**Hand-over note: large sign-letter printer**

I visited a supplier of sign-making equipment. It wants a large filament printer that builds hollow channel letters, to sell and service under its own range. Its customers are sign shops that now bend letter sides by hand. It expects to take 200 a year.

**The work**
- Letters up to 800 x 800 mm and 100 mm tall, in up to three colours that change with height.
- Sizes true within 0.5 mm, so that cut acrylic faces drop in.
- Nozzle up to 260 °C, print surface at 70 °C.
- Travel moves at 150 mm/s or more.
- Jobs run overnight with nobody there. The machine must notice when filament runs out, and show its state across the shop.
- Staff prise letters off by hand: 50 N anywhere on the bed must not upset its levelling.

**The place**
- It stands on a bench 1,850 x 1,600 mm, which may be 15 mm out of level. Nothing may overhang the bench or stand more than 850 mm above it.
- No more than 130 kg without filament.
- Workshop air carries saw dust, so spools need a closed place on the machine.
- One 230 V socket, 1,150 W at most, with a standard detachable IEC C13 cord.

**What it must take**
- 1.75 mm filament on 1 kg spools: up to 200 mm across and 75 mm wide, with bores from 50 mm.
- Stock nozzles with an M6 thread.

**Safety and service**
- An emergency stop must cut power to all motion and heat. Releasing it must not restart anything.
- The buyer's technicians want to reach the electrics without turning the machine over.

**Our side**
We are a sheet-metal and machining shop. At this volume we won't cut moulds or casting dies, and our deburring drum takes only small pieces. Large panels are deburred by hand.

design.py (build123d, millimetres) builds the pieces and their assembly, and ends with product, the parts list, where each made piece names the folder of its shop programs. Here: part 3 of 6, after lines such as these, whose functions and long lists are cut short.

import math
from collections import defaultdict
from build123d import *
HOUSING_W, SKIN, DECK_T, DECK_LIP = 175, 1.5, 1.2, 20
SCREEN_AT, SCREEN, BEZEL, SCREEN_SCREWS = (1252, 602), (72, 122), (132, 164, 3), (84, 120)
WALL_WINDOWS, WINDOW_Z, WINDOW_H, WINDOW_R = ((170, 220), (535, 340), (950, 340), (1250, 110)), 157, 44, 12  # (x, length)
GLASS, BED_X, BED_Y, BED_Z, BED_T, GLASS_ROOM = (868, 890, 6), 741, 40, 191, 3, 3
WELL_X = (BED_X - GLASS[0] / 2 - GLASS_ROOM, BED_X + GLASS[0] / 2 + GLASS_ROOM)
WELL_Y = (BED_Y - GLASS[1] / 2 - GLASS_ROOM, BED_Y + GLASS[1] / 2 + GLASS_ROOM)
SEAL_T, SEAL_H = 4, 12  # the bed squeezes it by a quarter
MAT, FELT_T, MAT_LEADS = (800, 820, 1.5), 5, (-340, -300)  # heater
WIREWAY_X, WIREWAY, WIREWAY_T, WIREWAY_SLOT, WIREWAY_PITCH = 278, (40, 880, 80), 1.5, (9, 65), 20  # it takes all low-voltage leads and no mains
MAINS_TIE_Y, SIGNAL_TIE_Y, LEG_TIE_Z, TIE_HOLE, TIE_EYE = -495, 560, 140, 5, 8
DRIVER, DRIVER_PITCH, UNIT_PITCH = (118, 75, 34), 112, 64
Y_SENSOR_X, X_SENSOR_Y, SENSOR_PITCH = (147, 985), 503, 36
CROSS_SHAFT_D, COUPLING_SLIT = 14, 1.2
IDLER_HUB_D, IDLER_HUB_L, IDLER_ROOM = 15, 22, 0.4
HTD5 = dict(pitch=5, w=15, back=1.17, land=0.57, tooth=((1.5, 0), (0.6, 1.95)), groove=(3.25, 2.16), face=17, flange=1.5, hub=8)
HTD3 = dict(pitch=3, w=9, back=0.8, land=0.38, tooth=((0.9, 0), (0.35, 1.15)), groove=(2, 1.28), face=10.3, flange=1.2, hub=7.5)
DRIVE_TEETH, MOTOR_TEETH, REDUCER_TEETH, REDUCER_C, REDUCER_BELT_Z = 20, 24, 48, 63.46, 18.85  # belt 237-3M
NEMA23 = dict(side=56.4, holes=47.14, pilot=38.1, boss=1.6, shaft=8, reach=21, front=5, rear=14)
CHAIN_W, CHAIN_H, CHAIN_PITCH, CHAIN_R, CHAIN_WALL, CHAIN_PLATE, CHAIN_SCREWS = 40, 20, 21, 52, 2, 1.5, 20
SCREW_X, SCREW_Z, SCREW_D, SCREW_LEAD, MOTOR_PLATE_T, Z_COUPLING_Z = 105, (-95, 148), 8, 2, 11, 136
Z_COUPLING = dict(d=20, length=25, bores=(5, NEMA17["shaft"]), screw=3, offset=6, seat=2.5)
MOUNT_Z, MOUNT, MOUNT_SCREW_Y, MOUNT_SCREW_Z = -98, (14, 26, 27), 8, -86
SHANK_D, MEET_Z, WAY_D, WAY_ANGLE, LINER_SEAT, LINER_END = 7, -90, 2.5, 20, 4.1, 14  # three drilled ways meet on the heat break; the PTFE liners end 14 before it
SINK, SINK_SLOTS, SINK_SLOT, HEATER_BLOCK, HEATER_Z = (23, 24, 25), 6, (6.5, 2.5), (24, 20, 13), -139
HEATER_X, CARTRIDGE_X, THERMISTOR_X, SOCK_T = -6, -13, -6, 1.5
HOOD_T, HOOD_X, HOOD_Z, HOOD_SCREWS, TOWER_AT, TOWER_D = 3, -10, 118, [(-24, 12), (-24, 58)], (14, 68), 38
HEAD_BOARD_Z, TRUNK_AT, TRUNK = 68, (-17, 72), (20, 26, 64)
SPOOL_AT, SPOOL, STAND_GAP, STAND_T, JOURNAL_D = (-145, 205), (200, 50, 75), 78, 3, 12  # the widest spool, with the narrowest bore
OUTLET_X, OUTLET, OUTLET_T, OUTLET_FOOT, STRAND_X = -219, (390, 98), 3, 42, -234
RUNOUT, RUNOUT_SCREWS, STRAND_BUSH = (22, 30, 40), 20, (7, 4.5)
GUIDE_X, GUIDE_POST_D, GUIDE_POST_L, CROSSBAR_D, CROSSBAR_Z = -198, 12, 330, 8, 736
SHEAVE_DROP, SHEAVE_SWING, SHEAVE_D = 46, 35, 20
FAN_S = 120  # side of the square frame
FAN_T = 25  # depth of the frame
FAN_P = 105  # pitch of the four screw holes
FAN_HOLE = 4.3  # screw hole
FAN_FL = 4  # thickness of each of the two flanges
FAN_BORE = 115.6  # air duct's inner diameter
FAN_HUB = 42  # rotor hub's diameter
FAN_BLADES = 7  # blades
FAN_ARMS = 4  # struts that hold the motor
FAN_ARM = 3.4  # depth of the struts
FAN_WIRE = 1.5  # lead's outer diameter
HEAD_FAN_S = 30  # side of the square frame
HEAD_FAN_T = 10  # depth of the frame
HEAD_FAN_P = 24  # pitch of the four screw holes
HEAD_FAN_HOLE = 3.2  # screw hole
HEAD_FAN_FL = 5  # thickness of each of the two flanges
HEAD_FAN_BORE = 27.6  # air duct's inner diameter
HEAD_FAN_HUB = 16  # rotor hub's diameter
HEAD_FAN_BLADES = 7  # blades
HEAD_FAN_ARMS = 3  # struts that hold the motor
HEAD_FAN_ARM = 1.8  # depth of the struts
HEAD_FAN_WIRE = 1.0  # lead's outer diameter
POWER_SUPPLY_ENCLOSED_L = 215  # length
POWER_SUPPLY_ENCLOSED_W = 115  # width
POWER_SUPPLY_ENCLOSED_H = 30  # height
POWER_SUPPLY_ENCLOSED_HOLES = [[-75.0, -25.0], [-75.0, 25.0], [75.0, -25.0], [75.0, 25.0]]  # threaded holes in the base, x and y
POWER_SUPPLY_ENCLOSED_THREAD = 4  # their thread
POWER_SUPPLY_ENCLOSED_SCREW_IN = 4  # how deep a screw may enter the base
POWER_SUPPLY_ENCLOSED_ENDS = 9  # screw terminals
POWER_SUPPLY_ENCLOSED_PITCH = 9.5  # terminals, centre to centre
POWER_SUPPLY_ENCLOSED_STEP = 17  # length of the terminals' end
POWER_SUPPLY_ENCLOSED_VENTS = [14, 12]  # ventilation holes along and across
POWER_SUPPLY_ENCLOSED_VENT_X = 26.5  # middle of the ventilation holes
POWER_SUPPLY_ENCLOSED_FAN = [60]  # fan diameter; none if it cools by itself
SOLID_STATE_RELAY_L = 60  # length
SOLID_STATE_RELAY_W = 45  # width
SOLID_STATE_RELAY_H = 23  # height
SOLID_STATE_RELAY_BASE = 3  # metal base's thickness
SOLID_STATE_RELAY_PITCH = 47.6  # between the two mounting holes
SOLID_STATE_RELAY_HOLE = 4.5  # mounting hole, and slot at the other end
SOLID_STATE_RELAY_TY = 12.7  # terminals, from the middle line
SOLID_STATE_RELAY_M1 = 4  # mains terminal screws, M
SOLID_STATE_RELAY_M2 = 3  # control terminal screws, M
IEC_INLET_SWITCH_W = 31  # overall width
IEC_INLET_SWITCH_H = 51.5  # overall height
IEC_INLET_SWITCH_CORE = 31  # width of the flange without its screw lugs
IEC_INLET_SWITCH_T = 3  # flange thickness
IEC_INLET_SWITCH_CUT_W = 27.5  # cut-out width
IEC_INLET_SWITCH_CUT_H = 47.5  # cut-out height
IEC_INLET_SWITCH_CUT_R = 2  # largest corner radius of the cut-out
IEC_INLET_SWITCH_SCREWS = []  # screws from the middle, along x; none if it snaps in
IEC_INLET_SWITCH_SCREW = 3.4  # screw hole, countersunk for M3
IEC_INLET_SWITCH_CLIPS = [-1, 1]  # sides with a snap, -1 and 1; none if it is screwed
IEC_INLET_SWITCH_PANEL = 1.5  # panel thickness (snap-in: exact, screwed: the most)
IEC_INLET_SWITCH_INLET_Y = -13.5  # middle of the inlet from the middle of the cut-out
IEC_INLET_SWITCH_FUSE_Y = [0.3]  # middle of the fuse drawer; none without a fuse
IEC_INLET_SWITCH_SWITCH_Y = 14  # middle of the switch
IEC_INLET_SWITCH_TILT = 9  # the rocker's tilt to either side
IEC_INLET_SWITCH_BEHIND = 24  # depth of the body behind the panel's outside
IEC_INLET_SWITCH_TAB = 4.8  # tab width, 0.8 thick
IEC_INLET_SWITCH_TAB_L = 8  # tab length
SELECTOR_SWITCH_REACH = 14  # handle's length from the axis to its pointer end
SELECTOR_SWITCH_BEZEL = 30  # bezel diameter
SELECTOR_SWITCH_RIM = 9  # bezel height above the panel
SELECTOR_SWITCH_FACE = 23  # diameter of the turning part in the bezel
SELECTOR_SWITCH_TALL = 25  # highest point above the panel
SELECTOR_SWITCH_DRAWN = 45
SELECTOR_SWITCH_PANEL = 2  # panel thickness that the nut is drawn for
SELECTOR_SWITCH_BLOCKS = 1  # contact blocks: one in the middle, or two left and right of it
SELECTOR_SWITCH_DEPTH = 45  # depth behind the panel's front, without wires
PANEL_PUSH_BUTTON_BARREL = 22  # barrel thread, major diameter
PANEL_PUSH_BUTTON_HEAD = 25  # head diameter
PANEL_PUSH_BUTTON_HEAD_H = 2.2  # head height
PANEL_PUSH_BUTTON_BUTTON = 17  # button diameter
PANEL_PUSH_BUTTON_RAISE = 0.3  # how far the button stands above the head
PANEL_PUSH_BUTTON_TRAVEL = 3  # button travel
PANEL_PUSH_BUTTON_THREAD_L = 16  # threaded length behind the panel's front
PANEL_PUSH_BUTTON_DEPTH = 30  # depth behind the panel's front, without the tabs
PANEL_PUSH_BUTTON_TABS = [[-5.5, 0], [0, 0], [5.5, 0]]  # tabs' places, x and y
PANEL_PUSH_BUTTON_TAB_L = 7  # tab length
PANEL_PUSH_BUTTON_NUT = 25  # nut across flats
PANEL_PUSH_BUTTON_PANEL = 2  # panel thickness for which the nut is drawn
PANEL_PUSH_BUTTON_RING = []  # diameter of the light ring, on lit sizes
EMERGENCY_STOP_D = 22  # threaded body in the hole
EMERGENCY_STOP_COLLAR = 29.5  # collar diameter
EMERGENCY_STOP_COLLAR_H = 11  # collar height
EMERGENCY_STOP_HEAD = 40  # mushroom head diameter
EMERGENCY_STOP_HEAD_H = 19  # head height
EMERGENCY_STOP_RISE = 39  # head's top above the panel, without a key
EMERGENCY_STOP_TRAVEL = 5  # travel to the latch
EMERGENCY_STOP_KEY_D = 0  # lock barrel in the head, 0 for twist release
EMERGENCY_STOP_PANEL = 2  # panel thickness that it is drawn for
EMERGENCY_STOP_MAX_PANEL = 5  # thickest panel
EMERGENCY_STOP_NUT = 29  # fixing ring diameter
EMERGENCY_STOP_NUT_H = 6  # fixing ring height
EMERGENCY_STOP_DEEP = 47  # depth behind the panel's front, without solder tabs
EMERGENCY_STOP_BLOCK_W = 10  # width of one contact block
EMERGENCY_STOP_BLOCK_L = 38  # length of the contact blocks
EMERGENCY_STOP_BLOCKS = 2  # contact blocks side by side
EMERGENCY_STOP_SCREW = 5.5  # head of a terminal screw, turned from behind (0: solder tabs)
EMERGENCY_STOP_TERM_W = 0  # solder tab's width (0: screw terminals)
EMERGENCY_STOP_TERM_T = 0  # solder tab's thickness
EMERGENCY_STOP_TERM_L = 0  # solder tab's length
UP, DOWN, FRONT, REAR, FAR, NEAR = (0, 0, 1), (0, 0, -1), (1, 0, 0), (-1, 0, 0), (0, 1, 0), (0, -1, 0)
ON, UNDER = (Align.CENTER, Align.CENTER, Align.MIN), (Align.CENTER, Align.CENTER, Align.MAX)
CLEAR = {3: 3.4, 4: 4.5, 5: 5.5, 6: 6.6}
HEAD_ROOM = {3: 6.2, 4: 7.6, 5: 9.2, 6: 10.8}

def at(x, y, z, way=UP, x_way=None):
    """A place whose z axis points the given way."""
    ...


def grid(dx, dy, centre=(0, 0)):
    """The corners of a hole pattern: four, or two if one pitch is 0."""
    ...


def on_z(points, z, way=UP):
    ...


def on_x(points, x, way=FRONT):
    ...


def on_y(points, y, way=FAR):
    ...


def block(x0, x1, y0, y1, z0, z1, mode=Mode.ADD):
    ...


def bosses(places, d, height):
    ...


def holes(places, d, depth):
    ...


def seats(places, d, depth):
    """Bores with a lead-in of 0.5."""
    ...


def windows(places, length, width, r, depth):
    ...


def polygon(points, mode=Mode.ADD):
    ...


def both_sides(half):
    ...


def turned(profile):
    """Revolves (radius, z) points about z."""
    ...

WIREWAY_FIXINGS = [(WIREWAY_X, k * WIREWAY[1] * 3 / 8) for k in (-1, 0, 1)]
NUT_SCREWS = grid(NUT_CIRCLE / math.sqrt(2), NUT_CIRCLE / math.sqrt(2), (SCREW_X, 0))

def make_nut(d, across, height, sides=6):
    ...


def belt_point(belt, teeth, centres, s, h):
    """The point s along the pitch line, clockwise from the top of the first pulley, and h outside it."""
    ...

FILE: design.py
def make_belt(belt, teeth, centres):
    pitch = belt["pitch"]
    r1, r2 = [n * pitch / math.tau + belt["back"] for n in teeth]
    a = math.asin((r1 - r2) / centres)
    count = round((2 * centres * math.cos(a) + 2 * a * (r1 - r2)) / pitch + sum(teeth) / 2)
    flanks = [(-u, depth) for u, depth in belt["tooth"]] + list(belt["tooth"][::-1])
    inside = [belt_point(belt, teeth, centres, (k + 0.5) * pitch + u, -belt["land"] - depth) for k in range(count) for u, depth in flanks]
    (x1, y1), (x2, y2) = (r1 * math.sin(a), r1 * math.cos(a)), (centres + r2 * math.sin(a), r2 * math.cos(a))
    with BuildPart() as loop:
        with BuildLine() as back:
            Line((x1, -y1), (x2, -y2))
            ThreePointArc((x2, -y2), (centres + r2, 0), (x2, y2))
            Line((x2, y2), (x1, y1))
            ThreePointArc((x1, y1), (-r1, 0), (x1, -y1))
        extrude(Pos(0, 0, -belt["w"] / 2) * Face(back.wire(), [Wire.make_polygon(inside)]), amount=belt["w"], dir=UP, clean=False)
    return loop.part


def toothed_wheel(belt, teeth, phase):
    """Teeth between two flanges, their middle on z = 0."""
    r, (wide, deep), face = teeth * belt["pitch"] / math.tau - belt["land"], belt["groove"], belt["face"] / 2
    with BuildSketch() as outline:
        Circle(r)
        with PolarLocations(r, teeth, phase):
            SlotOverall(2 * deep, wide, mode=Mode.SUBTRACT)
    extrude(outline.sketch, amount=face, both=True)
    bosses([at(0, 0, face), at(0, 0, -face, DOWN)], 2 * r + 4.5, belt["flange"])


def make_pulley(belt, teeth, bore, hub, screw, phase=0):
    """The hub lies below the teeth, its set screw along x."""
    end = -belt["face"] / 2 - belt["flange"] - belt["hub"]
    with BuildPart() as pulley:
        toothed_wheel(belt, teeth, phase)
        bosses([at(0, 0, end)], hub, belt["hub"])
        holes([at(0, 0, end, DOWN)], bore, 40)
        holes([at(hub / 2, 0, hub_screw_z(belt), FRONT)], screw, hub / 2)
    return pulley.part


def make_idler_pulley():
    with BuildPart() as pulley:
        toothed_wheel(HTD5, DRIVE_TEETH, 0)
        Cylinder(IDLER_HUB_D / 2 + 0.05, IDLER_HUB_L, mode=Mode.SUBTRACT)
    return pulley.part


def hub_screw_z(belt):
    return -belt["face"] / 2 - belt["flange"] - belt["hub"] / 2


REDUCER_LEAN = math.degrees(math.asin((REDUCER_TEETH - MOTOR_TEETH) * HTD3["pitch"] / math.tau / REDUCER_C))
REDUCER_PHASE = REDUCER_LEAN + 180 / REDUCER_TEETH
MOTOR_PHASE = 180 - REDUCER_LEAN + (REDUCER_C * math.cos(math.radians(REDUCER_LEAN)) / HTD3["pitch"] - 0.5) * 360 / MOTOR_TEETH


def motor_slice(frame, z0, z1, corner, relieved=False):
    with BuildSketch(Plane.XY.offset(z0)) as outline:
        Rectangle(frame["side"], frame["side"])
        chamfer(outline.vertices(), corner)
        if relieved:
            with GridLocations(frame["holes"] + 10, frame["holes"] + 10, 2, 2):
                RectangleRounded(19.6, 19.6, 4.8, mode=Mode.SUBTRACT)
    extrude(outline.sketch, amount=z1 - z0)


def make_motor_caps(frame, length):
    """The flange's face lies on z = 0, the body below; the plug's socket is at +x."""
    with BuildPart() as caps:
        motor_slice(frame, -frame["front"], 0, 4)
        motor_slice(frame, -length, frame["rear"] - length, 4, frame is NEMA23)
        bosses([at(0, 0, 0)], frame["pilot"], frame["boss"])
        holes([at(0, 0, frame["boss"])], frame["shaft"] + 0.1, length + frame["boss"] - 1)
        holes(on_z(grid(frame["holes"], frame["holes"]), 0), *((5.1, 5) if frame is NEMA23 else (3, 4.5)))
        block(frame["side"] / 2, frame["side"] / 2 + 4, -7, 7, 0.5 - length, 5.5 - length)
    return caps.part


def make_motor_stator(frame, length):
    with BuildPart() as stator:
        motor_slice(frame, frame["rear"] - length, -frame["front"], 5.5, frame is NEMA23)
        holes([at(0, 0, 0)], frame["pilot"] + 0.4, length)
    return stator.part


def make_motor_rotor(frame, length):
    r, core, z0, z1 = frame["shaft"] / 2, frame["pilot"] / 2, frame["rear"] - length + 0.2, -frame["front"] - 0.2
    with BuildPart() as rotor:
        turned([(0, 1.2 - length), (r, 1.2 - length), (r, z0), (core, z0), (core, z1), (r, z1), (r, frame["reach"] - 0.4), (r - 0.4, frame["reach"]), (0, frame["reach"])])
        block(r - 0.5, r, -r, r, frame["reach"] - 15, frame["reach"], Mode.SUBTRACT)
    return rotor.part


def coupling_screws(coupling):
    """The seats of the two screws that draw the slit shut."""
    return [at(coupling["offset"], coupling["seat"], side * coupling["length"] / 4, FAR) for side in (-1, 1)]


def make_coupling(coupling):
    d, length, screw = coupling["d"], coupling["length"], coupling["screw"]
    with BuildPart() as sleeve:
        Cylinder(d / 2, length)
        chamfer(sleeve.edges().filter_by(GeomType.CIRCLE), 0.6)
        for side, bore in zip((-1, 1), coupling["bores"]):
            seats([at(0, 0, side * length / 2, (0, 0, side))], bore, length / 2)
        block(0, d, -COUPLING_SLIT / 2, COUPLING_SLIT / 2, -length, length, Mode.SUBTRACT)
        block(-d, d, 0, d, -COUPLING_SLIT / 2, COUPLING_SLIT / 2, Mode.SUBTRACT)  # each end closes by itself
        holes(coupling_screws(coupling), screw, d)
        holes(coupling_screws(coupling), CLEAR[screw], coupling["seat"])
        holes([seat * Rot(180, 0, 0) for seat in coupling_screws(coupling)], HEAD_ROOM[screw], d)
    return sleeve.part


def make_lead_screw():
    r, journal, shoulder = SCREW_D / 2, Z_COUPLING["bores"][0] / 2, Z_COUPLING_Z
    with BuildPart() as screw:
        turned([(0, SCREW_Z[0]), (r - 0.5, SCREW_Z[0]), (r, SCREW_Z[0] + 0.5), (r, shoulder), (journal, shoulder), (journal, SCREW_Z[1] - 0.3), (journal - 0.3, SCREW_Z[1]), (0, SCREW_Z[1])])
    return screw.part


def make_lead_nut():
    with BuildPart() as nut:
        turned([(4, -10), (5.1, -10), (5.1, 0), (11, 0), (11, 3.5), (5.1, 3.5), (5.1, 5), (4, 5)])
        holes(on_z([(x - SCREW_X, y) for x, y in NUT_SCREWS], 3.5), 3.5, 3.5)
    return nut.part


def make_chain_link(floor=0):
    """From its eyes at the origin to its studs on +x; the chain bends toward +y. An end link has a screw floor on one side instead of bars."""
    r, half = CHAIN_H / 2, CHAIN_W / 2
    with BuildPart() as link:
        for x, z in ((0, half - CHAIN_PLATE / 2), (CHAIN_PITCH, half - 1.5 * CHAIN_PLATE - 0.2)):
            with Locations((x, 0, z), (x, 0, -z)):
                Cylinder(r - 1.5, CHAIN_PLATE)
        with BuildSketch(Plane.XY.offset(-half), Plane.XY.offset(half - 2 * CHAIN_PLATE - 0.2)):
            with Locations((CHAIN_PITCH / 2, 0)):
                polygon(both_sides([(CHAIN_PITCH / 2 - 0.5, -r), (CHAIN_PITCH / 2 - 0.5, 0), (1 if floor < 0 else CHAIN_PITCH / 2 - 2.6, r)]))
            with Locations((0, 0), (CHAIN_PITCH, 0)):
                Circle(r - 1.3, mode=Mode.SUBTRACT)
        extrude(amount=2 * CHAIN_PLATE + 0.2)
        for side in (-1, 1):
            block(0, CHAIN_PITCH / 2, -6, 6, side * half, side * (half - CHAIN_PLATE))
            block(CHAIN_PITCH / 2, CHAIN_PITCH, -6, 6, side * (half - CHAIN_PLATE - 0.2), side * (half - 2 * CHAIN_PLATE - 0.2))
            bosses([at(CHAIN_PITCH, 0, side * (half - 2 * CHAIN_PLATE), (0, 0, side))], 5, 2 * CHAIN_PLATE - 0.3)
        holes([at(0, 0, half)], 5.3, CHAIN_W)
        for side, length in ((floor, 15),) if floor else ((-1, CHAIN_PITCH - 1.2), (1, 10)):
            block((CHAIN_PITCH - length) / 2, (CHAIN_PITCH + length) / 2, side * r, side * (r - CHAIN_WALL), 2 * CHAIN_PLATE + 0.5 - half, half - 2 * CHAIN_PLATE - 0.5)
            block(CHAIN_PITCH / 2 - 5, CHAIN_PITCH / 2 + 5, side * r, side * (r - CHAIN_WALL), -half, half)
        if floor:
            holes(on_y(grid(0, CHAIN_SCREWS, (CHAIN_PITCH / 2, 0)), r), CLEAR[4], CHAIN_H)
            windows(on_y(grid(0, 7, (CHAIN_PITCH / 2, 0)), r), 5, 2, 0.5, CHAIN_H)  # for the ties that relieve the cables
    return link.part


# ---------------------------------------------------------------- other bought units

def make_glass():
    with BuildPart() as glass:
        Box(*GLASS, align=ON)
        chamfer(glass.edges(), 0.8)
    return glass.part


def make_bed_seal():
    """It fills the gap round the bed and holds the glass in place; its top is the lead-in."""
    length, width = WELL_X[1] - WELL_X[0], WELL_Y[1] - WELL_Y[0]
    with BuildPart() as seal:
        Box(length, width, SEAL_H, align=UNDER)
        Box(length - 2 * SEAL_T, width - 2 * SEAL_T, SEAL_H, align=UNDER, mode=Mode.SUBTRACT)
        chamfer(seal.faces().sort_by(Axis.Z)[-1].inner_wires()[0].edges(), SEAL_T / 2)
    return seal.part


def make_heater_mat():
    with BuildPart() as mat:
        Box(*MAT, align=UNDER)
        with Locations((*MAT_LEADS, 0)):
            Box(40, 40, 8, align=UNDER)
        holes([at(0, 0, 0)], 30, MAT[2])
    return mat.part


def make_screen_board():
    with BuildPart() as board:
        block(-SCREEN_SCREWS[0] / 2 - 4, SCREEN_SCREWS[0] / 2 + 4, -SCREEN_SCREWS[1] / 2 - 4, SCREEN_SCREWS[1] / 2 + 4, -7.6, -6)
        bosses(on_z(grid(*SCREEN_SCREWS), -6), 6, 6)
        holes(on_z(grid(*SCREEN_SCREWS), 0), 3, 8)
        block(-10, 10, -5, 5, -16, -7.6)
    return board.part


def make_screen():
    with BuildPart() as screen:
        block(-SCREEN[0] / 2, SCREEN[0] / 2, -SCREEN[1] / 2, SCREEN[1] / 2, -6, BEZEL[2] - 0.3)
    return screen.part


def make_panel_socket(d, flange, front, back):
    """A threaded barrel behind a flange on z = 0."""
    with BuildPart() as socket:
        turned([(0, -back), (d / 2, -back), (d / 2, 0), (flange / 2, 0), (flange / 2, front), (0, front)])
        block(-6.2, 6.2, -2.5, 2.5, -8, front, Mode.SUBTRACT)  # USB A
    return socket.part


def make_gland(d, bore, across, height):
    with BuildPart() as gland:
        turned([(bore / 2, -10), (d / 2, -10), (d / 2, 5.5), (across / 2, 5.5), (across / 2, height - 4), (d / 2 - 1, height), (bore / 2, height)])
        add(make_nut(d, across, 3.5))
    return gland.part


UNITS = {
    "Stepper driver": (DRIVER, DRIVER_PITCH, 8), "Contactor": ((74, 45, 58), UNIT_PITCH, 4),
    "Terminal strip": ((74, 26, 22), UNIT_PITCH, 4), "Line filter": ((74, 45, 30), UNIT_PITCH, 3),
}


def make_flanged_unit(size, pitch, terminals):
    """A case on a base with two screw ears along x, and a row of screw terminals on each long side."""
    length, width, height = size
    with BuildPart() as unit:
        block(-pitch / 2 - 5, pitch / 2 + 5, -width / 2, width / 2, 0, 3)
        block(6 - pitch / 2, pitch / 2 - 6, -width / 2, width / 2, 3, height - 8)
        block(6 - pitch / 2, pitch / 2 - 6, 10 - width / 2, width / 2 - 10, 3, height)
        holes(on_z(grid(pitch, 0), 3), CLEAR[4], 3)
        holes(on_z([((k - (terminals - 1) / 2) * 10, side * (width / 2 - 5)) for k in range(terminals) for side in (-1, 1)], height - 8), 5, 3)
    return unit.part

def make_wiring_duct():
    width, length, height = WIREWAY
    with BuildPart() as duct:
        Box(*WIREWAY, align=ON)
        block(WIREWAY_T - width / 2, width / 2 - WIREWAY_T, -length / 2, length / 2, WIREWAY_T, height, Mode.SUBTRACT)
        with Locations((0, 0, height)), GridLocations(0, WIREWAY_PITCH, 1, length // WIREWAY_PITCH):
            Box(width, *WIREWAY_SLOT, align=UNDER, mode=Mode.SUBTRACT)
        holes(on_z([(0, y) for x, y in WIREWAY_FIXINGS], WIREWAY_T), CLEAR[4], WIREWAY_T)
    return duct.part


def clip_on_cover(width, length, top, t):
    """A lid on z = top, with a skirt down each side of the width."""
    with BuildPart() as cover:
        block(-width / 2 - t, width / 2 + t, -length / 2, length / 2, top - 5, top + t)
        block(-width / 2, width / 2, -length / 2, length / 2, top - 5, top, Mode.SUBTRACT)
    return cover.part


def make_cable_tie():
    """Its barbed foot is pushed into a hole; the cables pass along x."""
    r = TIE_HOLE / 2
    with BuildPart() as tie:
        turned([(0, -5), (r - 1, -5), (r + 0.5, -SKIN), (r - 0.1, -SKIN), (r - 0.1, 0), (5, 0), (5, 2.5), (0, 2.5)])
        bosses([at(-2.4, 0, TIE_EYE, FRONT)], 12.6, 4.8)
        holes([at(2.4, 0, TIE_EYE, FRONT)], 10.2, 4.8)
    return tie.part


def make_edge_guard(length):
    with BuildPart() as guard:
        for z, lap, t in ((0, 2, 1), (-SKIN, 0, SKIN), (-SKIN - 1, 1, 1)):
            with BuildSketch(Plane.XY.offset(z)):
                RectangleRounded(length + 2 * lap, WINDOW_H + 2 * lap, WINDOW_R + lap)
                RectangleRounded(length - 2, WINDOW_H - 2, WINDOW_R - 1, mode=Mode.SUBTRACT)
            extrude(amount=t)
    return guard.part


def make_earth_lug():
    with BuildPart() as lug:
        Cylinder(4, 0.8, align=ON)
        block(0, 12, -2, 2, 0, 0.8)
        holes([at(0, 0, 0.8)], 4.3, 0.8)
    return lug.part


def make_limit_sensor():
    """Its back lies on z = 0; the sensing face looks along +y."""
    with BuildPart() as sensor:
        Box(SENSOR_PITCH + 12, 11, 2, align=ON)
        block(-4.5, 4.5, -13, 15, 0, 9)
        holes(on_z(grid(SENSOR_PITCH, 0), 2), CLEAR[3], 2)
    return sensor.part


def make_heat_break():
    r, neck, low = SHANK_D / 2 - 0.01, MOUNT_Z - SINK[2], HEATER_Z + HEATER_BLOCK[2]
    with BuildPart() as tube:
        turned([(1, MEET_Z - 2), (1.8, MEET_Z), (r - 0.5, MEET_Z), (r, MEET_Z - 0.5), (r, neck), (1.5, neck), (1.5, low), (3, low), (3, low - 6), (1, low - 6)])
    return tube.part


def make_heater_sock():
    length, width, height = HEATER_BLOCK
    with BuildPart() as sock:
        with Locations((HEATER_X, 0, height / 2)):
            Box(length + 2 * SOCK_T, width + 2 * SOCK_T, height + 2 * SOCK_T)
            fillet(sock.edges(), SOCK_T)
            Box(*HEATER_BLOCK, mode=Mode.SUBTRACT)
        windows([at(HEATER_X, 0, height + SOCK_T)], length - SOCK_T, width - SOCK_T, 1, SOCK_T)
        windows([at((CARTRIDGE_X + THERMISTOR_X) / 2 - 1, -width / 2 - SOCK_T, 8, NEAR)], 13, 7, 2, SOCK_T)  # for the leads
        holes([at(0, 0, 0)], 9, SOCK_T)
    return sock.part


def make_nozzle():
    """It seals on the heat break's end; the hexagon stays 0.5 off the block."""
    with BuildPart() as nozzle:
        turned([(1, 7), (3, 7), (3, -3.5), (2.3, -3.5), (0.7, -6), (0.3, -6), (0.3, -5), (1, -4)])
        with Locations((0, 0, -3.5)):
            add(make_nut(5, 7, 3))
    return nozzle.part


FITTING_H = 16


def make_tube_fitting():
    with BuildPart() as fitting:
        turned([(1.2, -5), (3, -5), (3, 0), (4.8, 0), (4.8, 12), (3, 13), (3, 14.5), (4.5, 14.5), (4.5, FITTING_H), (2.1, FITTING_H), (2.1, 2), (1.2, 2)])
        add(make_nut(6, 10, 5))
    return fitting.part


def make_collet():
    with BuildPart() as collet:
        turned([(2.05, -5), (3, -5), (3, 0), (4.5, 0), (4.5, 3), (2.05, 3)])
    return collet.part


TOWER_LENSES, LENS_H = (17, 49), 26


def make_tower_body():
    r = TOWER_D / 2
    waists = [p for z in TOWER_LENSES for p in ((r, z), (r - 2, z), (r - 2, z + LENS_H), (r, z + LENS_H))]
    with BuildPart() as body:
        turned([(0, -12), (6, -12), (6, 0), (r, 0), *waists, (r, 82), (r - 2, 84), (0, 84)])
    return body.part


def make_runout_sensor():
    x = OUTLET_X - OUTLET_T - STRAND_X
    with BuildPart() as sensor:
        block(x - RUNOUT[0], x, -RUNOUT[1] / 2, RUNOUT[1] / 2, 0, RUNOUT[2])
        holes([at(0, 0, RUNOUT[2])], 2.6, RUNOUT[2])
        holes([at(0, 0, RUNOUT[2])], 6, 6)
        holes(on_x(grid(RUNOUT_SCREWS, 0, (0, RUNOUT[2] / 2)), x), CLEAR[3], RUNOUT[0])
    return sensor.part


def make_pulley_block():
    """Hangs from the crossbar, which runs along y through the origin."""
    with BuildPart() as shell:
        with BuildSketch(Plane.XZ):
            with Locations((0, 8 - SHEAVE_DROP)):
                SlotOverall(40, SHEAVE_D + 4, rotation=90)
        extrude(amount=5.5, both=True)
        block(-15, 15, -4, 4, -70, 21 - SHEAVE_DROP, Mode.SUBTRACT)
        bosses([at(0, -7, -SHEAVE_DROP, FAR)], 5, 14)
        bosses([at(0, 0, -20)], 5, 14)
        bosses([at(0, 0, -15)], 10, 5)
        bosses([at(0, -3.5, 0, FAR)], CROSSBAR_D + 7, 7)
        holes([at(0, 3.5, 0, FAR)], CROSSBAR_D + 0.1, 7)
        holes([at(0, 0, 8)], 3, 8)
    return shell.part


def make_sheave():
    r = SHEAVE_D / 2
    with BuildPart() as sheave:
        turned([(2.55, -3.8), (r, -3.8), (r, -2.8), (r - 2, -1), (r - 2, 1), (r, 2.8), (r, 3.8), (2.55, 3.8)])
    return sheave.part


def make_spool():
    r, bore, w = [v / 2 for v in SPOOL]
    with BuildPart() as spool:
        turned([(bore, -w), (r, -w), (r, 3 - w), (r - 12, 3 - w), (r - 12, w - 3), (r, w - 3), (r, w), (bore, w)])
    return spool.part


def make_hinge_pin_leaf():
    with BuildPart() as leaf:
        Cylinder(5, 30, align=UNDER)
        Cylinder(2.5, 20, align=ON)
        block(1, 20, -6, -3, -30, 0)
    return leaf.part


def make_hinge_socket_leaf():
    with BuildPart() as leaf:
        Cylinder(5, 30, align=ON)
        block(-10, -1, -6, -3, 0, 30)
        holes([at(0, 0, 0, DOWN)], 5.1, 22)
    return leaf.part


def make_tower_lens(z):
    with BuildPart() as lens:
        turned([(TOWER_D / 2 - 2, z), (TOWER_D / 2, z), (TOWER_D / 2, z + LENS_H), (TOWER_D / 2 - 2, z + LENS_H)])
    return lens.part


def make_trunk_connector():
    with BuildPart() as plug:
        with BuildSketch():
            RectangleRounded(TRUNK[1], TRUNK[2], 4)
        extrude(amount=TRUNK[0])
        block(-7, 1, -12, 12, -5, 0)
        holes(on_z(grid(0, 50, (-5, 0)), 0, DOWN), 3, 6)
    return plug.part


def make_insert():
    with BuildPart() as insert:
        turned([(1.5, -5), (2, -5), (2, 0), (1.5, 0)])
    return insert.part


def make_fan_frame():
    with BuildPart() as frame:
        with BuildSketch(Plane.XY, Plane.XY.offset(FAN_T - FAN_FL)):
            RectangleRounded(FAN_S, FAN_S, (FAN_S - FAN_P) * 0.42)
        extrude(amount=FAN_FL)
        with Locations((0, 0, FAN_T / 2)):
            Cylinder(FAN_S / 2 - 0.2, FAN_T)
            Cylinder(FAN_BORE / 2, FAN_T, mode=Mode.SUBTRACT)
        with Locations((0, 0, FAN_ARM / 2)):
            Cylinder(FAN_HUB / 2, FAN_ARM)  # motor's base, with the circuit board inside
        reach = (FAN_BORE + 1 - FAN_HUB) / 2 + 1
        for k in range(FAN_ARMS):
            with Locations(Location((0, 0, 0), (0, 0, 360 / FAN_ARMS * k - 90)) * Location((FAN_HUB / 2 - 1 + reach / 2, 0, FAN_ARM / 2))):
                Box(reach, 2 * FAN_WIRE + 1.4, FAN_ARM)
        with Locations(*[(x, y, FAN_T / 2) for x in (-FAN_P / 2, FAN_P / 2) for y in (-FAN_P / 2, FAN_P / 2)]):
            Cylinder(FAN_HOLE / 2 + 2.5, FAN_T)  # ribbed corners, for through screws
            Cylinder(FAN_HOLE / 2, FAN_T, mode=Mode.SUBTRACT)
        with Locations((0, -FAN_HUB / 2 + 1 - FAN_S / 2, FAN_WIRE / 2)):
            Box(2 * FAN_WIRE + 0.1, FAN_S, FAN_WIRE + 0.1, mode=Mode.SUBTRACT)  # the leads' channel, out through the flange
    return frame.part


def make_fan_rotor():
    low, high = FAN_ARM + 0.4, FAN_T - 0.5
    tall, tip = high - low - 0.8, FAN_BORE / 2 - 0.012 * FAN_S - 0.1
    with BuildPart() as blade:
        for r, lean in ((FAN_HUB / 2 - 0.6, 48), (tip + 2, 28)):
            c, s = math.cos(math.radians(lean)), math.sin(math.radians(lean))
            half = tall / s / 2 * 0.94
            with BuildSketch(Plane((r, 0, (low + high) / 2), (0, c, s), (1, 0, 0))):
                with BuildLine():
                    ThreePointArc((-half, 0), (0, half * 0.14 + 0.5 + FAN_S / 150), (half, 0))
                    ThreePointArc((half, 0), (0, half * 0.14), (-half, 0))
                make_face()
        loft()
        with Locations((0, 0, (low + high) / 2)):
            Cylinder(tip, high - low, mode=Mode.INTERSECT)
    with BuildPart() as rotor:
        with Locations((0, 0, (low + high) / 2)):
            Cylinder(FAN_HUB / 2, high - low)
        fillet(rotor.edges().group_by(Axis.Z)[-1], FAN_HUB * 0.04)
        for k in range(FAN_BLADES):
            add(blade.part.rotate(Axis.Z, 360 / FAN_BLADES * k))
    return rotor.part


def make_fan_leads():
    start, end = -FAN_HUB / 2 + 0.9, -FAN_S / 2 - 12
    with BuildPart() as leads:
        with Locations(*[Location((x, (start + end) / 2, FAN_WIRE / 2), (90, 0, 0)) for x in (-FAN_WIRE / 2, FAN_WIRE / 2)]):
            Cylinder(FAN_WIRE / 2 - 0.02, start - end)
    return leads.part


def make_head_fan_frame():
    with BuildPart() as frame:
        with BuildSketch(Plane.XY, Plane.XY.offset(HEAD_FAN_T - HEAD_FAN_FL)):
            RectangleRounded(HEAD_FAN_S, HEAD_FAN_S, (HEAD_FAN_S - HEAD_FAN_P) * 0.42)
        extrude(amount=HEAD_FAN_FL)
        with Locations((0, 0, HEAD_FAN_T / 2)):
            Cylinder(HEAD_FAN_S / 2 - 0.2, HEAD_FAN_T)
            Cylinder(HEAD_FAN_BORE / 2, HEAD_FAN_T, mode=Mode.SUBTRACT)
        with Locations((0, 0, HEAD_FAN_ARM / 2)):
            Cylinder(HEAD_FAN_HUB / 2, HEAD_FAN_ARM)  # motor's base, with the circuit board inside
        reach = (HEAD_FAN_BORE + 1 - HEAD_FAN_HUB) / 2 + 1
        for k in range(HEAD_FAN_ARMS):
            with Locations(Location((0, 0, 0), (0, 0, 360 / HEAD_FAN_ARMS * k - 90)) * Location((HEAD_FAN_HUB / 2 - 1 + reach / 2, 0, HEAD_FAN_ARM / 2))):
                Box(reach, 2 * HEAD_FAN_WIRE + 1.4, HEAD_FAN_ARM)
        with Locations(*[(x, y, HEAD_FAN_T / 2) for x in (-HEAD_FAN_P / 2, HEAD_FAN_P / 2) for y in (-HEAD_FAN_P / 2, HEAD_FAN_P / 2)]):
            Cylinder(HEAD_FAN_HOLE / 2, HEAD_FAN_T, mode=Mode.SUBTRACT)
        with Locations((0, -HEAD_FAN_HUB / 2 + 1 - HEAD_FAN_S / 2, HEAD_FAN_WIRE / 2)):
            Box(2 * HEAD_FAN_WIRE + 0.1, HEAD_FAN_S, HEAD_FAN_WIRE + 0.1, mode=Mode.SUBTRACT)  # the leads' channel, out through the flange
    return frame.part


def make_head_fan_rotor():
    low, high = HEAD_FAN_ARM + 0.4, HEAD_FAN_T - 0.5
    tall, tip = high - low - 0.8, HEAD_FAN_BORE / 2 - 0.012 * HEAD_FAN_S - 0.1
    with BuildPart() as blade:
        for r, lean in ((HEAD_FAN_HUB / 2 - 0.6, 48), (tip + 2, 28)):
            c, s = math.cos(math.radians(lean)), math.sin(math.radians(lean))
            half = tall / s / 2 * 0.94
            with BuildSketch(Plane((r, 0, (low + high) / 2), (0, c, s), (1, 0, 0))):
                with BuildLine():
                    ThreePointArc((-half, 0), (0, half * 0.14 + 0.5 + HEAD_FAN_S / 150), (half, 0))
                    ThreePointArc((half, 0), (0, half * 0.14), (-half, 0))
                make_face()
        loft()
        with Locations((0, 0, (low + high) / 2)):
            Cylinder(tip, high - low, mode=Mode.INTERSECT)
    with BuildPart() as rotor:
        with Locations((0, 0, (low + high) / 2)):
            Cylinder(HEAD_FAN_HUB / 2, high - low)
        fillet(rotor.edges().group_by(Axis.Z)[-1], HEAD_FAN_HUB * 0.04)
        for k in range(HEAD_FAN_BLADES):
            add(blade.part.rotate(Axis.Z, 360 / HEAD_FAN_BLADES * k))
    return rotor.part


def make_head_fan_leads():
    start, end = -HEAD_FAN_HUB / 2 + 0.9, -HEAD_FAN_S / 2 - 12
    with BuildPart() as leads:
        with Locations(*[Location((x, (start + end) / 2, HEAD_FAN_WIRE / 2), (90, 0, 0)) for x in (-HEAD_FAN_WIRE / 2, HEAD_FAN_WIRE / 2)]):
            Cylinder(HEAD_FAN_WIRE / 2 - 0.02, start - end)
    return leads.part


def make_power_supply_enclosed_supply():
    edge = POWER_SUPPLY_ENCLOSED_L / 2 - POWER_SUPPLY_ENCLOSED_STEP  # the cover ends here, the terminals begin
    side = -POWER_SUPPLY_ENCLOSED_W / 2 + 3 + POWER_SUPPLY_ENCLOSED_ENDS * POWER_SUPPLY_ENCLOSED_PITCH / 2  # middle of the terminals
    low = Align.CENTER, Align.CENTER, Align.MIN
    with BuildPart() as supply:
        with Locations((-POWER_SUPPLY_ENCLOSED_STEP / 2, 0, 0)):
            Box(POWER_SUPPLY_ENCLOSED_L - POWER_SUPPLY_ENCLOSED_STEP, POWER_SUPPLY_ENCLOSED_W, POWER_SUPPLY_ENCLOSED_H, align=low)
        Box(POWER_SUPPLY_ENCLOSED_L, POWER_SUPPLY_ENCLOSED_W, 1.5, align=low)
        with Locations((edge + POWER_SUPPLY_ENCLOSED_STEP / 2 - 1, side, 0)):
            Box(POWER_SUPPLY_ENCLOSED_STEP - 2, POWER_SUPPLY_ENCLOSED_ENDS * POWER_SUPPLY_ENCLOSED_PITCH + 1.5, POWER_SUPPLY_ENCLOSED_H - 13, align=low)
        with Locations(*[(edge + POWER_SUPPLY_ENCLOSED_STEP / 2 - 1, side + (k - POWER_SUPPLY_ENCLOSED_ENDS / 2) * POWER_SUPPLY_ENCLOSED_PITCH, 0) for k in range(POWER_SUPPLY_ENCLOSED_ENDS + 1)]):
            Box(POWER_SUPPLY_ENCLOSED_STEP - 2, 1.5, POWER_SUPPLY_ENCLOSED_H - 5, align=low)
        with Locations(*[(edge + POWER_SUPPLY_ENCLOSED_STEP / 2, side + (k + 0.5 - POWER_SUPPLY_ENCLOSED_ENDS / 2) * POWER_SUPPLY_ENCLOSED_PITCH, POWER_SUPPLY_ENCLOSED_H - 13) for k in range(POWER_SUPPLY_ENCLOSED_ENDS)]):
            Cylinder(POWER_SUPPLY_ENCLOSED_PITCH * 0.35, 2.5, align=low)  # terminal screws
        with Locations(*[(edge + POWER_SUPPLY_ENCLOSED_STEP / 2, side + (k + 0.5 - POWER_SUPPLY_ENCLOSED_ENDS / 2) * POWER_SUPPLY_ENCLOSED_PITCH, POWER_SUPPLY_ENCLOSED_H - 10.5) for k in range(POWER_SUPPLY_ENCLOSED_ENDS)]):
            Box(POWER_SUPPLY_ENCLOSED_PITCH * 0.6, 1, 1.6, mode=Mode.SUBTRACT)
        with Locations(Location((edge, POWER_SUPPLY_ENCLOSED_W / 2 - 5, POWER_SUPPLY_ENCLOSED_H / 2), (0, 90, 0))):
            Cylinder(2.5, 4, align=low)  # trims the output voltage
        with Locations((POWER_SUPPLY_ENCLOSED_VENT_X, 0, POWER_SUPPLY_ENCLOSED_H)):
            with GridLocations(8, 8, *POWER_SUPPLY_ENCLOSED_VENTS):
                Cylinder(2.5, 2, mode=Mode.SUBTRACT)
        for fan in POWER_SUPPLY_ENCLOSED_FAN:
            with BuildSketch(Plane.XY.offset(POWER_SUPPLY_ENCLOSED_H)):
                with Locations((-POWER_SUPPLY_ENCLOSED_L / 2 + fan / 2 + 8, 0)):
                    for r in (1, 0.78, 0.56):
                        Circle(r * fan / 2)
                        Circle(r * fan / 2 - 4, mode=Mode.SUBTRACT)
                    Rectangle(fan, 3, mode=Mode.SUBTRACT)
                    Rectangle(3, fan, mode=Mode.SUBTRACT)
            extrude(amount=-1, mode=Mode.SUBTRACT)
        with Locations(*[(x, y, 0) for x, y in POWER_SUPPLY_ENCLOSED_HOLES]):
            Cylinder(POWER_SUPPLY_ENCLOSED_THREAD / 2, POWER_SUPPLY_ENCLOSED_SCREW_IN, align=low, mode=Mode.SUBTRACT)
    return supply.part


def make_power_supply_enclosed_terminal_cover():
    edge = POWER_SUPPLY_ENCLOSED_L / 2 - POWER_SUPPLY_ENCLOSED_STEP
    with BuildPart() as cover:
        with Locations((edge + 0.3, -POWER_SUPPLY_ENCLOSED_W / 2 + 3 + POWER_SUPPLY_ENCLOSED_ENDS * POWER_SUPPLY_ENCLOSED_PITCH / 2, POWER_SUPPLY_ENCLOSED_H - 0.5)):
            Box(POWER_SUPPLY_ENCLOSED_STEP - 0.3, POWER_SUPPLY_ENCLOSED_ENDS * POWER_SUPPLY_ENCLOSED_PITCH + 1.5, 1.2, align=(Align.MIN, Align.CENTER, Align.MAX))
        with Locations((POWER_SUPPLY_ENCLOSED_L / 2, -POWER_SUPPLY_ENCLOSED_W / 2 + 3 + POWER_SUPPLY_ENCLOSED_ENDS * POWER_SUPPLY_ENCLOSED_PITCH / 2, POWER_SUPPLY_ENCLOSED_H - 0.5)):
            Box(1.2, POWER_SUPPLY_ENCLOSED_ENDS * POWER_SUPPLY_ENCLOSED_PITCH + 1.5, 7, align=(Align.MAX, Align.CENTER, Align.MAX))
    return cover.part


def make_solid_state_relay_base():
    with BuildPart() as base:
        with Locations((0, 0, SOLID_STATE_RELAY_BASE / 2)):
            Box(SOLID_STATE_RELAY_L, SOLID_STATE_RELAY_W, SOLID_STATE_RELAY_BASE)
        fillet(base.edges().filter_by(Axis.Z), 2)
        with Locations((-SOLID_STATE_RELAY_PITCH / 2, 0, SOLID_STATE_RELAY_BASE), (SOLID_STATE_RELAY_PITCH / 2, 0, SOLID_STATE_RELAY_BASE)):
            Hole(SOLID_STATE_RELAY_HOLE / 2)
        with Locations((SOLID_STATE_RELAY_PITCH / 2 + 10, 0, SOLID_STATE_RELAY_BASE / 2)):
            Box(20, SOLID_STATE_RELAY_HOLE, SOLID_STATE_RELAY_BASE, mode=Mode.SUBTRACT)
    return base.part


def make_solid_state_relay_body():
    tall = SOLID_STATE_RELAY_H - SOLID_STATE_RELAY_BASE
    seat = SOLID_STATE_RELAY_BASE + 0.55 * tall  # the terminals' level
    with BuildPart() as body:
        with Locations((0, 0, SOLID_STATE_RELAY_BASE + tall / 2)):
            Box(SOLID_STATE_RELAY_L - 1, SOLID_STATE_RELAY_W - 1, tall)
        fillet(body.edges().filter_by(Axis.Z), 2)
        fillet(body.faces().sort_by(Axis.Z)[-1].edges(), 0.8)
        for end in (-1, 1):
            with Locations((end * SOLID_STATE_RELAY_PITCH / 2, 0, SOLID_STATE_RELAY_BASE + tall / 2)):  # room for the mounting screw's head
                Cylinder(SOLID_STATE_RELAY_HOLE + 0.5, tall, mode=Mode.SUBTRACT)
            with Locations((end * (SOLID_STATE_RELAY_PITCH / 2 + 10), 0, SOLID_STATE_RELAY_BASE + tall / 2)):
                Box(20, 2 * SOLID_STATE_RELAY_HOLE + 1, tall, mode=Mode.SUBTRACT)
            with Locations(*[(end * (SOLID_STATE_RELAY_PITCH / 2 + 3), side * SOLID_STATE_RELAY_TY, seat + 10) for side in (-1, 1)]):
                Box(17, 11, 20, mode=Mode.SUBTRACT)
        with Locations((8, 0, SOLID_STATE_RELAY_H)):
            Cylinder(1.5, 2, mode=Mode.SUBTRACT)
    return body.part


def make_solid_state_relay_terminals():
    seat = SOLID_STATE_RELAY_BASE + 0.55 * (SOLID_STATE_RELAY_H - SOLID_STATE_RELAY_BASE)
    with BuildPart() as terminals:
        for end, size in ((-1, SOLID_STATE_RELAY_M1), (1, SOLID_STATE_RELAY_M2)):
            for side in (-1, 1):
                with Locations((end * (SOLID_STATE_RELAY_PITCH / 2 + 0.5), side * SOLID_STATE_RELAY_TY, seat + 0.5)):
                    Box(10, 9, 1)
                with Locations((end * (SOLID_STATE_RELAY_PITCH / 2 + 0.5), side * SOLID_STATE_RELAY_TY, seat + 1 + 0.35 * size)):
                    Cylinder(size, 0.7 * size)
                with Locations((end * (SOLID_STATE_RELAY_PITCH / 2 + 0.5), side * SOLID_STATE_RELAY_TY, seat + 1 + 0.7 * size)):
                    Box(0.3 * size, 1.3 * size, 0.6 * size, mode=Mode.SUBTRACT)
                    Box(1.3 * size, 0.3 * size, 0.6 * size, mode=Mode.SUBTRACT)
    return terminals.part


def make_solid_state_relay_lamp():
    with BuildPart() as lamp:
        with Locations((8, 0, SOLID_STATE_RELAY_H - 0.5)):
            Cylinder(1.5, 1)
    return lamp.part


def make_iec_inlet_switch_inlet():
    floor = IEC_INLET_SWITCH_T - 16.5  # the pins stand on it
    with BuildPart() as inlet:
        with BuildSketch():
            RectangleRounded(IEC_INLET_SWITCH_CORE, IEC_INLET_SWITCH_H, 2)
            for x in IEC_INLET_SWITCH_SCREWS:
                with Locations((x, 0)):
                    Circle(IEC_INLET_SWITCH_W / 2 - abs(x))
            make_hull()
        extrude(amount=IEC_INLET_SWITCH_T)
        with BuildSketch():
            RectangleRounded(IEC_INLET_SWITCH_CUT_W - 0.4, IEC_INLET_SWITCH_CUT_H - 0.4, IEC_INLET_SWITCH_CUT_R + 0.3)
        extrude(amount=-IEC_INLET_SWITCH_BEHIND)
        with BuildSketch(Plane.XY.offset(IEC_INLET_SWITCH_T)):
            with Locations((0, IEC_INLET_SWITCH_INLET_Y)):
                Polygon((-12.3, -8.3), (12.3, -8.3), (12.3, 3.3), (7.3, 8.3), (-7.3, 8.3), (-12.3, 3.3), align=None)
        extrude(amount=-16.5, mode=Mode.SUBTRACT)
        with Locations((-7, IEC_INLET_SWITCH_INLET_Y - 2, floor - 0.5), (7, IEC_INLET_SWITCH_INLET_Y - 2, floor - 0.5), (0, IEC_INLET_SWITCH_INLET_Y + 2, floor - 0.5)):
            Box(2, 4, 15.5, align=(Align.CENTER, Align.CENTER, Align.MIN))
        with Locations((-7, IEC_INLET_SWITCH_INLET_Y - 2, -IEC_INLET_SWITCH_BEHIND), (7, IEC_INLET_SWITCH_INLET_Y - 2, -IEC_INLET_SWITCH_BEHIND), (0, IEC_INLET_SWITCH_INLET_Y + 2, -IEC_INLET_SWITCH_BEHIND), *[(x, IEC_INLET_SWITCH_SWITCH_Y + y, -IEC_INLET_SWITCH_BEHIND) for x in (-4, 4) for y in (-3.5, 3.5)]):
            Box(0.8, IEC_INLET_SWITCH_TAB, 2 * IEC_INLET_SWITCH_TAB_L)
        with Locations((0, IEC_INLET_SWITCH_SWITCH_Y, IEC_INLET_SWITCH_T)):
            Box(19.2, 13, 18, mode=Mode.SUBTRACT)  # the rocker's well
        for x in IEC_INLET_SWITCH_SCREWS:
            with Locations((x, 0, IEC_INLET_SWITCH_T)):
                CounterSinkHole(IEC_INLET_SWITCH_SCREW / 2, 3.2)
        for side in IEC_INLET_SWITCH_CLIPS:  # snaps that spring out behind the panel
            with BuildSketch(Plane.XZ):
                Polygon((side * (IEC_INLET_SWITCH_CUT_W / 2 - 0.5), -IEC_INLET_SWITCH_PANEL - 0.1), (side * (IEC_INLET_SWITCH_CUT_W / 2 + 1), -IEC_INLET_SWITCH_PANEL - 0.1), (side * (IEC_INLET_SWITCH_CUT_W / 2 - 0.5), -IEC_INLET_SWITCH_PANEL - 7), align=None)
            extrude(amount=4, both=True)
        for y in IEC_INLET_SWITCH_FUSE_Y:
            with BuildSketch(Plane.XY.offset(IEC_INLET_SWITCH_T)):
                with Locations((0, y)):
                    Rectangle(24, 8)
                    Rectangle(23, 7, mode=Mode.SUBTRACT)
                with Locations((0, y - 3)):
                    Rectangle(7, 2)  # notch to pull the drawer out
            extrude(amount=-1.5, mode=Mode.SUBTRACT)
    return inlet.part


def make_iec_inlet_switch_rocker():
    with BuildPart() as rocker:
        with BuildSketch(Plane.XZ):
            Polygon((-8.8, 3.2), (0, 1.8), (8.8, 3.2), (8.2, -3), (-8.2, -3), align=None)
        extrude(amount=6.3, both=True)
    return rocker.part.moved(Location((0, IEC_INLET_SWITCH_SWITCH_Y, IEC_INLET_SWITCH_T - 1), (0, -IEC_INLET_SWITCH_TILT, 0)))


def make_selector_switch_head():
    with BuildPart() as head:
        with Locations((0, 0, SELECTOR_SWITCH_RIM / 2)):
            Cylinder(SELECTOR_SWITCH_BEZEL / 2, SELECTOR_SWITCH_RIM)
        chamfer(head.edges().group_by(Axis.Z)[-1], 1.5)
        with Locations((0, 0, -8)):
            Cylinder(11, 16)  # M22 barrel through the panel
        with Locations((0, 11.5, -0.4 * SELECTOR_SWITCH_PANEL)):
            Box(3, 2.4, 0.8 * SELECTOR_SWITCH_PANEL)  # lug that sits in the hole's notch
        with Locations((0, 0, SELECTOR_SWITCH_RIM / 2 + 1)):
            Cylinder(SELECTOR_SWITCH_FACE / 2 + 0.15, SELECTOR_SWITCH_RIM - 2, mode=Mode.SUBTRACT)  # pocket for the turning part
        with Locations((0, 0, -9)):
            Cylinder(8, 14, mode=Mode.SUBTRACT)
        with Locations((0, 0, -15)):
            Box(22, 3.1, 2, mode=Mode.SUBTRACT)  # notches for the carrier's keys
    return head.part


def make_selector_switch_nut():
    with BuildPart() as nut:
        with Locations((0, 0, -SELECTOR_SWITCH_PANEL - 2.5)):
            Cylinder(14.3, 5)
            Cylinder(11, 5, mode=Mode.SUBTRACT)
            with PolarLocations(14.6, 12):
                Cylinder(1.2, 5, mode=Mode.SUBTRACT)  # grips for the ring spanner
    return nut.part


def make_selector_switch_handle():
    with BuildPart() as handle:
        with Locations((0, 0, SELECTOR_SWITCH_RIM / 2 + 1.25)):
            Cylinder(SELECTOR_SWITCH_FACE / 2, SELECTOR_SWITCH_RIM - 1.5)
        with BuildSketch(Plane.XY.offset(SELECTOR_SWITCH_RIM + 0.3)):
            with Locations((0, (SELECTOR_SWITCH_REACH - 13) / 2)):
                RectangleRounded(8, SELECTOR_SWITCH_REACH + 13, 3.5)
        extrude(amount=SELECTOR_SWITCH_TALL - SELECTOR_SWITCH_RIM - 0.3, taper=3)
        fillet(handle.edges().group_by(Axis.Z)[-1], 0.8)
        with Locations((0, SELECTOR_SWITCH_REACH / 2 + 1, SELECTOR_SWITCH_TALL)):
            Box(1.6, SELECTOR_SWITCH_REACH - 5, 1, mode=Mode.SUBTRACT)  # white pointer line
    return handle.part.rotate(Axis.Z, SELECTOR_SWITCH_DRAWN)


def make_selector_switch_contacts():
    deep = SELECTOR_SWITCH_DEPTH - 20
    with BuildPart() as block:
        with Locations((0, 0, -16)):
            Box(30, 34, 8)  # carrier, clamped on the barrel
        with Locations((0, 0, -14)):
            Cylinder(11.05, 4, mode=Mode.SUBTRACT)
        with Locations((-10, 0, -15.1), (10, 0, -15.1)):
            Box(4, 3, 1.8)
        with Locations((0, 0, -20 - deep / 2)):
            with GridLocations(20, 1, SELECTOR_SWITCH_BLOCKS, 1):  # three places, 10 apart; of two blocks the middle stays free
                Box(9.8, 40, deep)
        with Locations((0, 0, -SELECTOR_SWITCH_DEPTH)):
            with GridLocations(20, 30, SELECTOR_SWITCH_BLOCKS, 2):
                Cylinder(3.3, 8, mode=Mode.SUBTRACT)
        with Locations((0, 0, -SELECTOR_SWITCH_DEPTH + 3)):
            with GridLocations(20, 30, SELECTOR_SWITCH_BLOCKS, 2):
                Cylinder(2.9, 2)  # terminal screws
                with Locations((0, 0, -1)):
                    Box(5, 0.8, 1.2, mode=Mode.SUBTRACT)
        with Locations((0, 0, -SELECTOR_SWITCH_DEPTH + 8)):
            with GridLocations(20, 40, SELECTOR_SWITCH_BLOCKS, 2):
                Box(5, 8, 4, mode=Mode.SUBTRACT)  # wire entries
    return block.part


def make_panel_push_button_body():
    with BuildPart() as body:
        with Locations((0, 0, PANEL_PUSH_BUTTON_HEAD_H / 2)):
            Cylinder(PANEL_PUSH_BUTTON_HEAD / 2, PANEL_PUSH_BUTTON_HEAD_H)
        chamfer(body.edges().sort_by(Axis.Z)[-1], 0.8)
        with Locations((0, 0, -PANEL_PUSH_BUTTON_THREAD_L / 2)):
            Cylinder(PANEL_PUSH_BUTTON_BARREL / 2, PANEL_PUSH_BUTTON_THREAD_L)
        with Locations((0, 0, -PANEL_PUSH_BUTTON_DEPTH / 2)):
            Cylinder(PANEL_PUSH_BUTTON_BARREL / 2 - 1, PANEL_PUSH_BUTTON_DEPTH)  # plastic switch block
        with Locations(*[(x, y, -PANEL_PUSH_BUTTON_DEPTH - PANEL_PUSH_BUTTON_TAB_L / 2) for x, y in PANEL_PUSH_BUTTON_TABS]):
            Box(0.5, 2.2 if PANEL_PUSH_BUTTON_BARREL < 14 else 2.8, PANEL_PUSH_BUTTON_TAB_L)
        with Locations(*[Location((x, y, -PANEL_PUSH_BUTTON_DEPTH - PANEL_PUSH_BUTTON_TAB_L + 2), (0, 90, 0)) for x, y in PANEL_PUSH_BUTTON_TABS]):
            Cylinder(0.6, 1, mode=Mode.SUBTRACT)
        for ring in PANEL_PUSH_BUTTON_RING:  # light ring round the button
            with Locations((0, 0, PANEL_PUSH_BUTTON_HEAD_H)):
                Cylinder(ring / 2, 0.5, mode=Mode.SUBTRACT)
        with Locations((0, 0, PANEL_PUSH_BUTTON_HEAD_H - 2.6 - PANEL_PUSH_BUTTON_TRAVEL)):
            Cylinder(PANEL_PUSH_BUTTON_BUTTON / 2 + 0.1, 9, align=(Align.CENTER, Align.CENTER, Align.MIN), mode=Mode.SUBTRACT)
    return body.part


def make_panel_push_button_button():
    with BuildPart() as button:
        with Locations((0, 0, PANEL_PUSH_BUTTON_HEAD_H - 2.5)):
            Cylinder(PANEL_PUSH_BUTTON_BUTTON / 2, 2.5 + PANEL_PUSH_BUTTON_RAISE, align=(Align.CENTER, Align.CENTER, Align.MIN))
        fillet(button.edges().sort_by(Axis.Z)[-1], 0.25)
    return button.part


def make_panel_push_button_nut():
    with BuildPart() as nut:
        with BuildSketch(Plane.XY.offset(-PANEL_PUSH_BUTTON_PANEL)):
            RegularPolygon(PANEL_PUSH_BUTTON_NUT / 2, 6, major_radius=False)
            Circle(PANEL_PUSH_BUTTON_BARREL / 2 + 0.04, mode=Mode.SUBTRACT)
        extrude(amount=-3)
    return nut.part


def make_emergency_stop_body():
    with BuildPart() as body:
        Cylinder(EMERGENCY_STOP_COLLAR / 2, EMERGENCY_STOP_COLLAR_H, align=(Align.CENTER, Align.CENTER, Align.MIN))
        fillet(body.edges().group_by(Axis.Z)[-1], 1.2)
        Cylinder(EMERGENCY_STOP_D / 2, EMERGENCY_STOP_MAX_PANEL + EMERGENCY_STOP_NUT_H + 2, rotation=(180, 0, 0), align=(Align.CENTER, Align.CENTER, Align.MIN))
        with Locations((0, 0, EMERGENCY_STOP_COLLAR_H)):
            Cylinder(0.41 * EMERGENCY_STOP_D + 0.15, 2 * EMERGENCY_STOP_TRAVEL + 2, mode=Mode.SUBTRACT)  # the head's stem slides here
    return body.part


def make_emergency_stop_head():
    with BuildPart() as head:
        with Locations((0, 0, EMERGENCY_STOP_RISE - EMERGENCY_STOP_HEAD_H / 2)):
            Cylinder(EMERGENCY_STOP_HEAD / 2, EMERGENCY_STOP_HEAD_H)
        fillet(head.edges().group_by(Axis.Z)[-1], 0.5 * EMERGENCY_STOP_HEAD_H)
        fillet(head.edges().group_by(Axis.Z)[0], 1.5)
        with Locations((0, 0, EMERGENCY_STOP_COLLAR_H - 0.8)):
            Cylinder(0.41 * EMERGENCY_STOP_D, EMERGENCY_STOP_RISE - EMERGENCY_STOP_COLLAR_H - 2, align=(Align.CENTER, Align.CENTER, Align.MIN))
        if EMERGENCY_STOP_KEY_D:
            with Locations((0, 0, EMERGENCY_STOP_RISE - 1)):
                Cylinder(EMERGENCY_STOP_KEY_D / 2, 5, align=(Align.CENTER, Align.CENTER, Align.MIN))
            with Locations((0, 0, EMERGENCY_STOP_RISE + 4)):
                Box(2, 0.55 * EMERGENCY_STOP_KEY_D, 6, mode=Mode.SUBTRACT)  # keyway
        else:
            with BuildSketch(Plane.XY.offset(EMERGENCY_STOP_RISE)):  # arrows that show the way to turn
                for a in (0, 120, 240):
                    SlotArc(CenterArc((0, 0), 0.19 * EMERGENCY_STOP_HEAD, a, 60), 0.035 * EMERGENCY_STOP_HEAD)
                    with Locations(Location((0.19 * EMERGENCY_STOP_HEAD * math.cos(math.radians(a)), 0.19 * EMERGENCY_STOP_HEAD * math.sin(math.radians(a)), 0), (0, 0, a + 30))):
                        RegularPolygon(0.07 * EMERGENCY_STOP_HEAD, 3)
            extrude(amount=-0.7, mode=Mode.SUBTRACT)
    return head.part


def make_emergency_stop_nut():
    with BuildPart() as nut:
        with Locations((0, 0, -EMERGENCY_STOP_PANEL - EMERGENCY_STOP_NUT_H / 2)):
            Cylinder(EMERGENCY_STOP_NUT / 2, EMERGENCY_STOP_NUT_H)
            with PolarLocations(EMERGENCY_STOP_NUT / 2, 12):
                Cylinder(0.05 * EMERGENCY_STOP_NUT, EMERGENCY_STOP_NUT_H, mode=Mode.SUBTRACT)
            Cylinder(EMERGENCY_STOP_D / 2, EMERGENCY_STOP_NUT_H, mode=Mode.SUBTRACT)
    return nut.part

def make_emergency_stop_contacts():
    top = -EMERGENCY_STOP_MAX_PANEL - EMERGENCY_STOP_NUT_H - 2
    with BuildPart() as contacts:
        with Locations((0, 0, top - 3)):
            Box(EMERGENCY_STOP_COLLAR, EMERGENCY_STOP_COLLAR, 6)  # coupling on the body's end
        fillet(contacts.edges().filter_by(Axis.Z), 2)
        with Locations((0, 0, (top - 6 - EMERGENCY_STOP_DEEP) / 2)):
            with GridLocations(EMERGENCY_STOP_BLOCK_W, 0, EMERGENCY_STOP_BLOCKS, 1):
                Box(EMERGENCY_STOP_BLOCK_W - 0.3, EMERGENCY_STOP_BLOCK_L, EMERGENCY_STOP_DEEP + top - 6)
        if EMERGENCY_STOP_SCREW:
            with GridLocations(EMERGENCY_STOP_BLOCK_W, EMERGENCY_STOP_BLOCK_L, EMERGENCY_STOP_BLOCKS, 2):
                with Locations((0, 0, 8 - EMERGENCY_STOP_DEEP)):
                    Box(4.5, 12, 4.5, mode=Mode.SUBTRACT)  # the wire goes in at the block's end
            with GridLocations(EMERGENCY_STOP_BLOCK_W, EMERGENCY_STOP_BLOCK_L - 10, EMERGENCY_STOP_BLOCKS, 2):
                with Locations((0, 0, -EMERGENCY_STOP_DEEP)):
                    Cylinder(EMERGENCY_STOP_SCREW / 2 + 0.5, 6, mode=Mode.SUBTRACT)
                with Locations((0, 0, 2.2 - EMERGENCY_STOP_DEEP)):
                    Cylinder(EMERGENCY_STOP_SCREW / 2, 2.4)  # terminal screw, sunk
                with Locations((0, 0, 1 - EMERGENCY_STOP_DEEP)):
                    Box(EMERGENCY_STOP_SCREW, 1, 1.6, mode=Mode.SUBTRACT)
        else:
            with Locations((0, 0, -EMERGENCY_STOP_DEEP - EMERGENCY_STOP_TERM_L / 2)):
                with GridLocations(EMERGENCY_STOP_BLOCK_W, EMERGENCY_STOP_BLOCK_L - 1.6 * EMERGENCY_STOP_TERM_W, EMERGENCY_STOP_BLOCKS, 2):
                    Box(EMERGENCY_STOP_TERM_W, EMERGENCY_STOP_TERM_T, EMERGENCY_STOP_TERM_L)
    return contacts.part
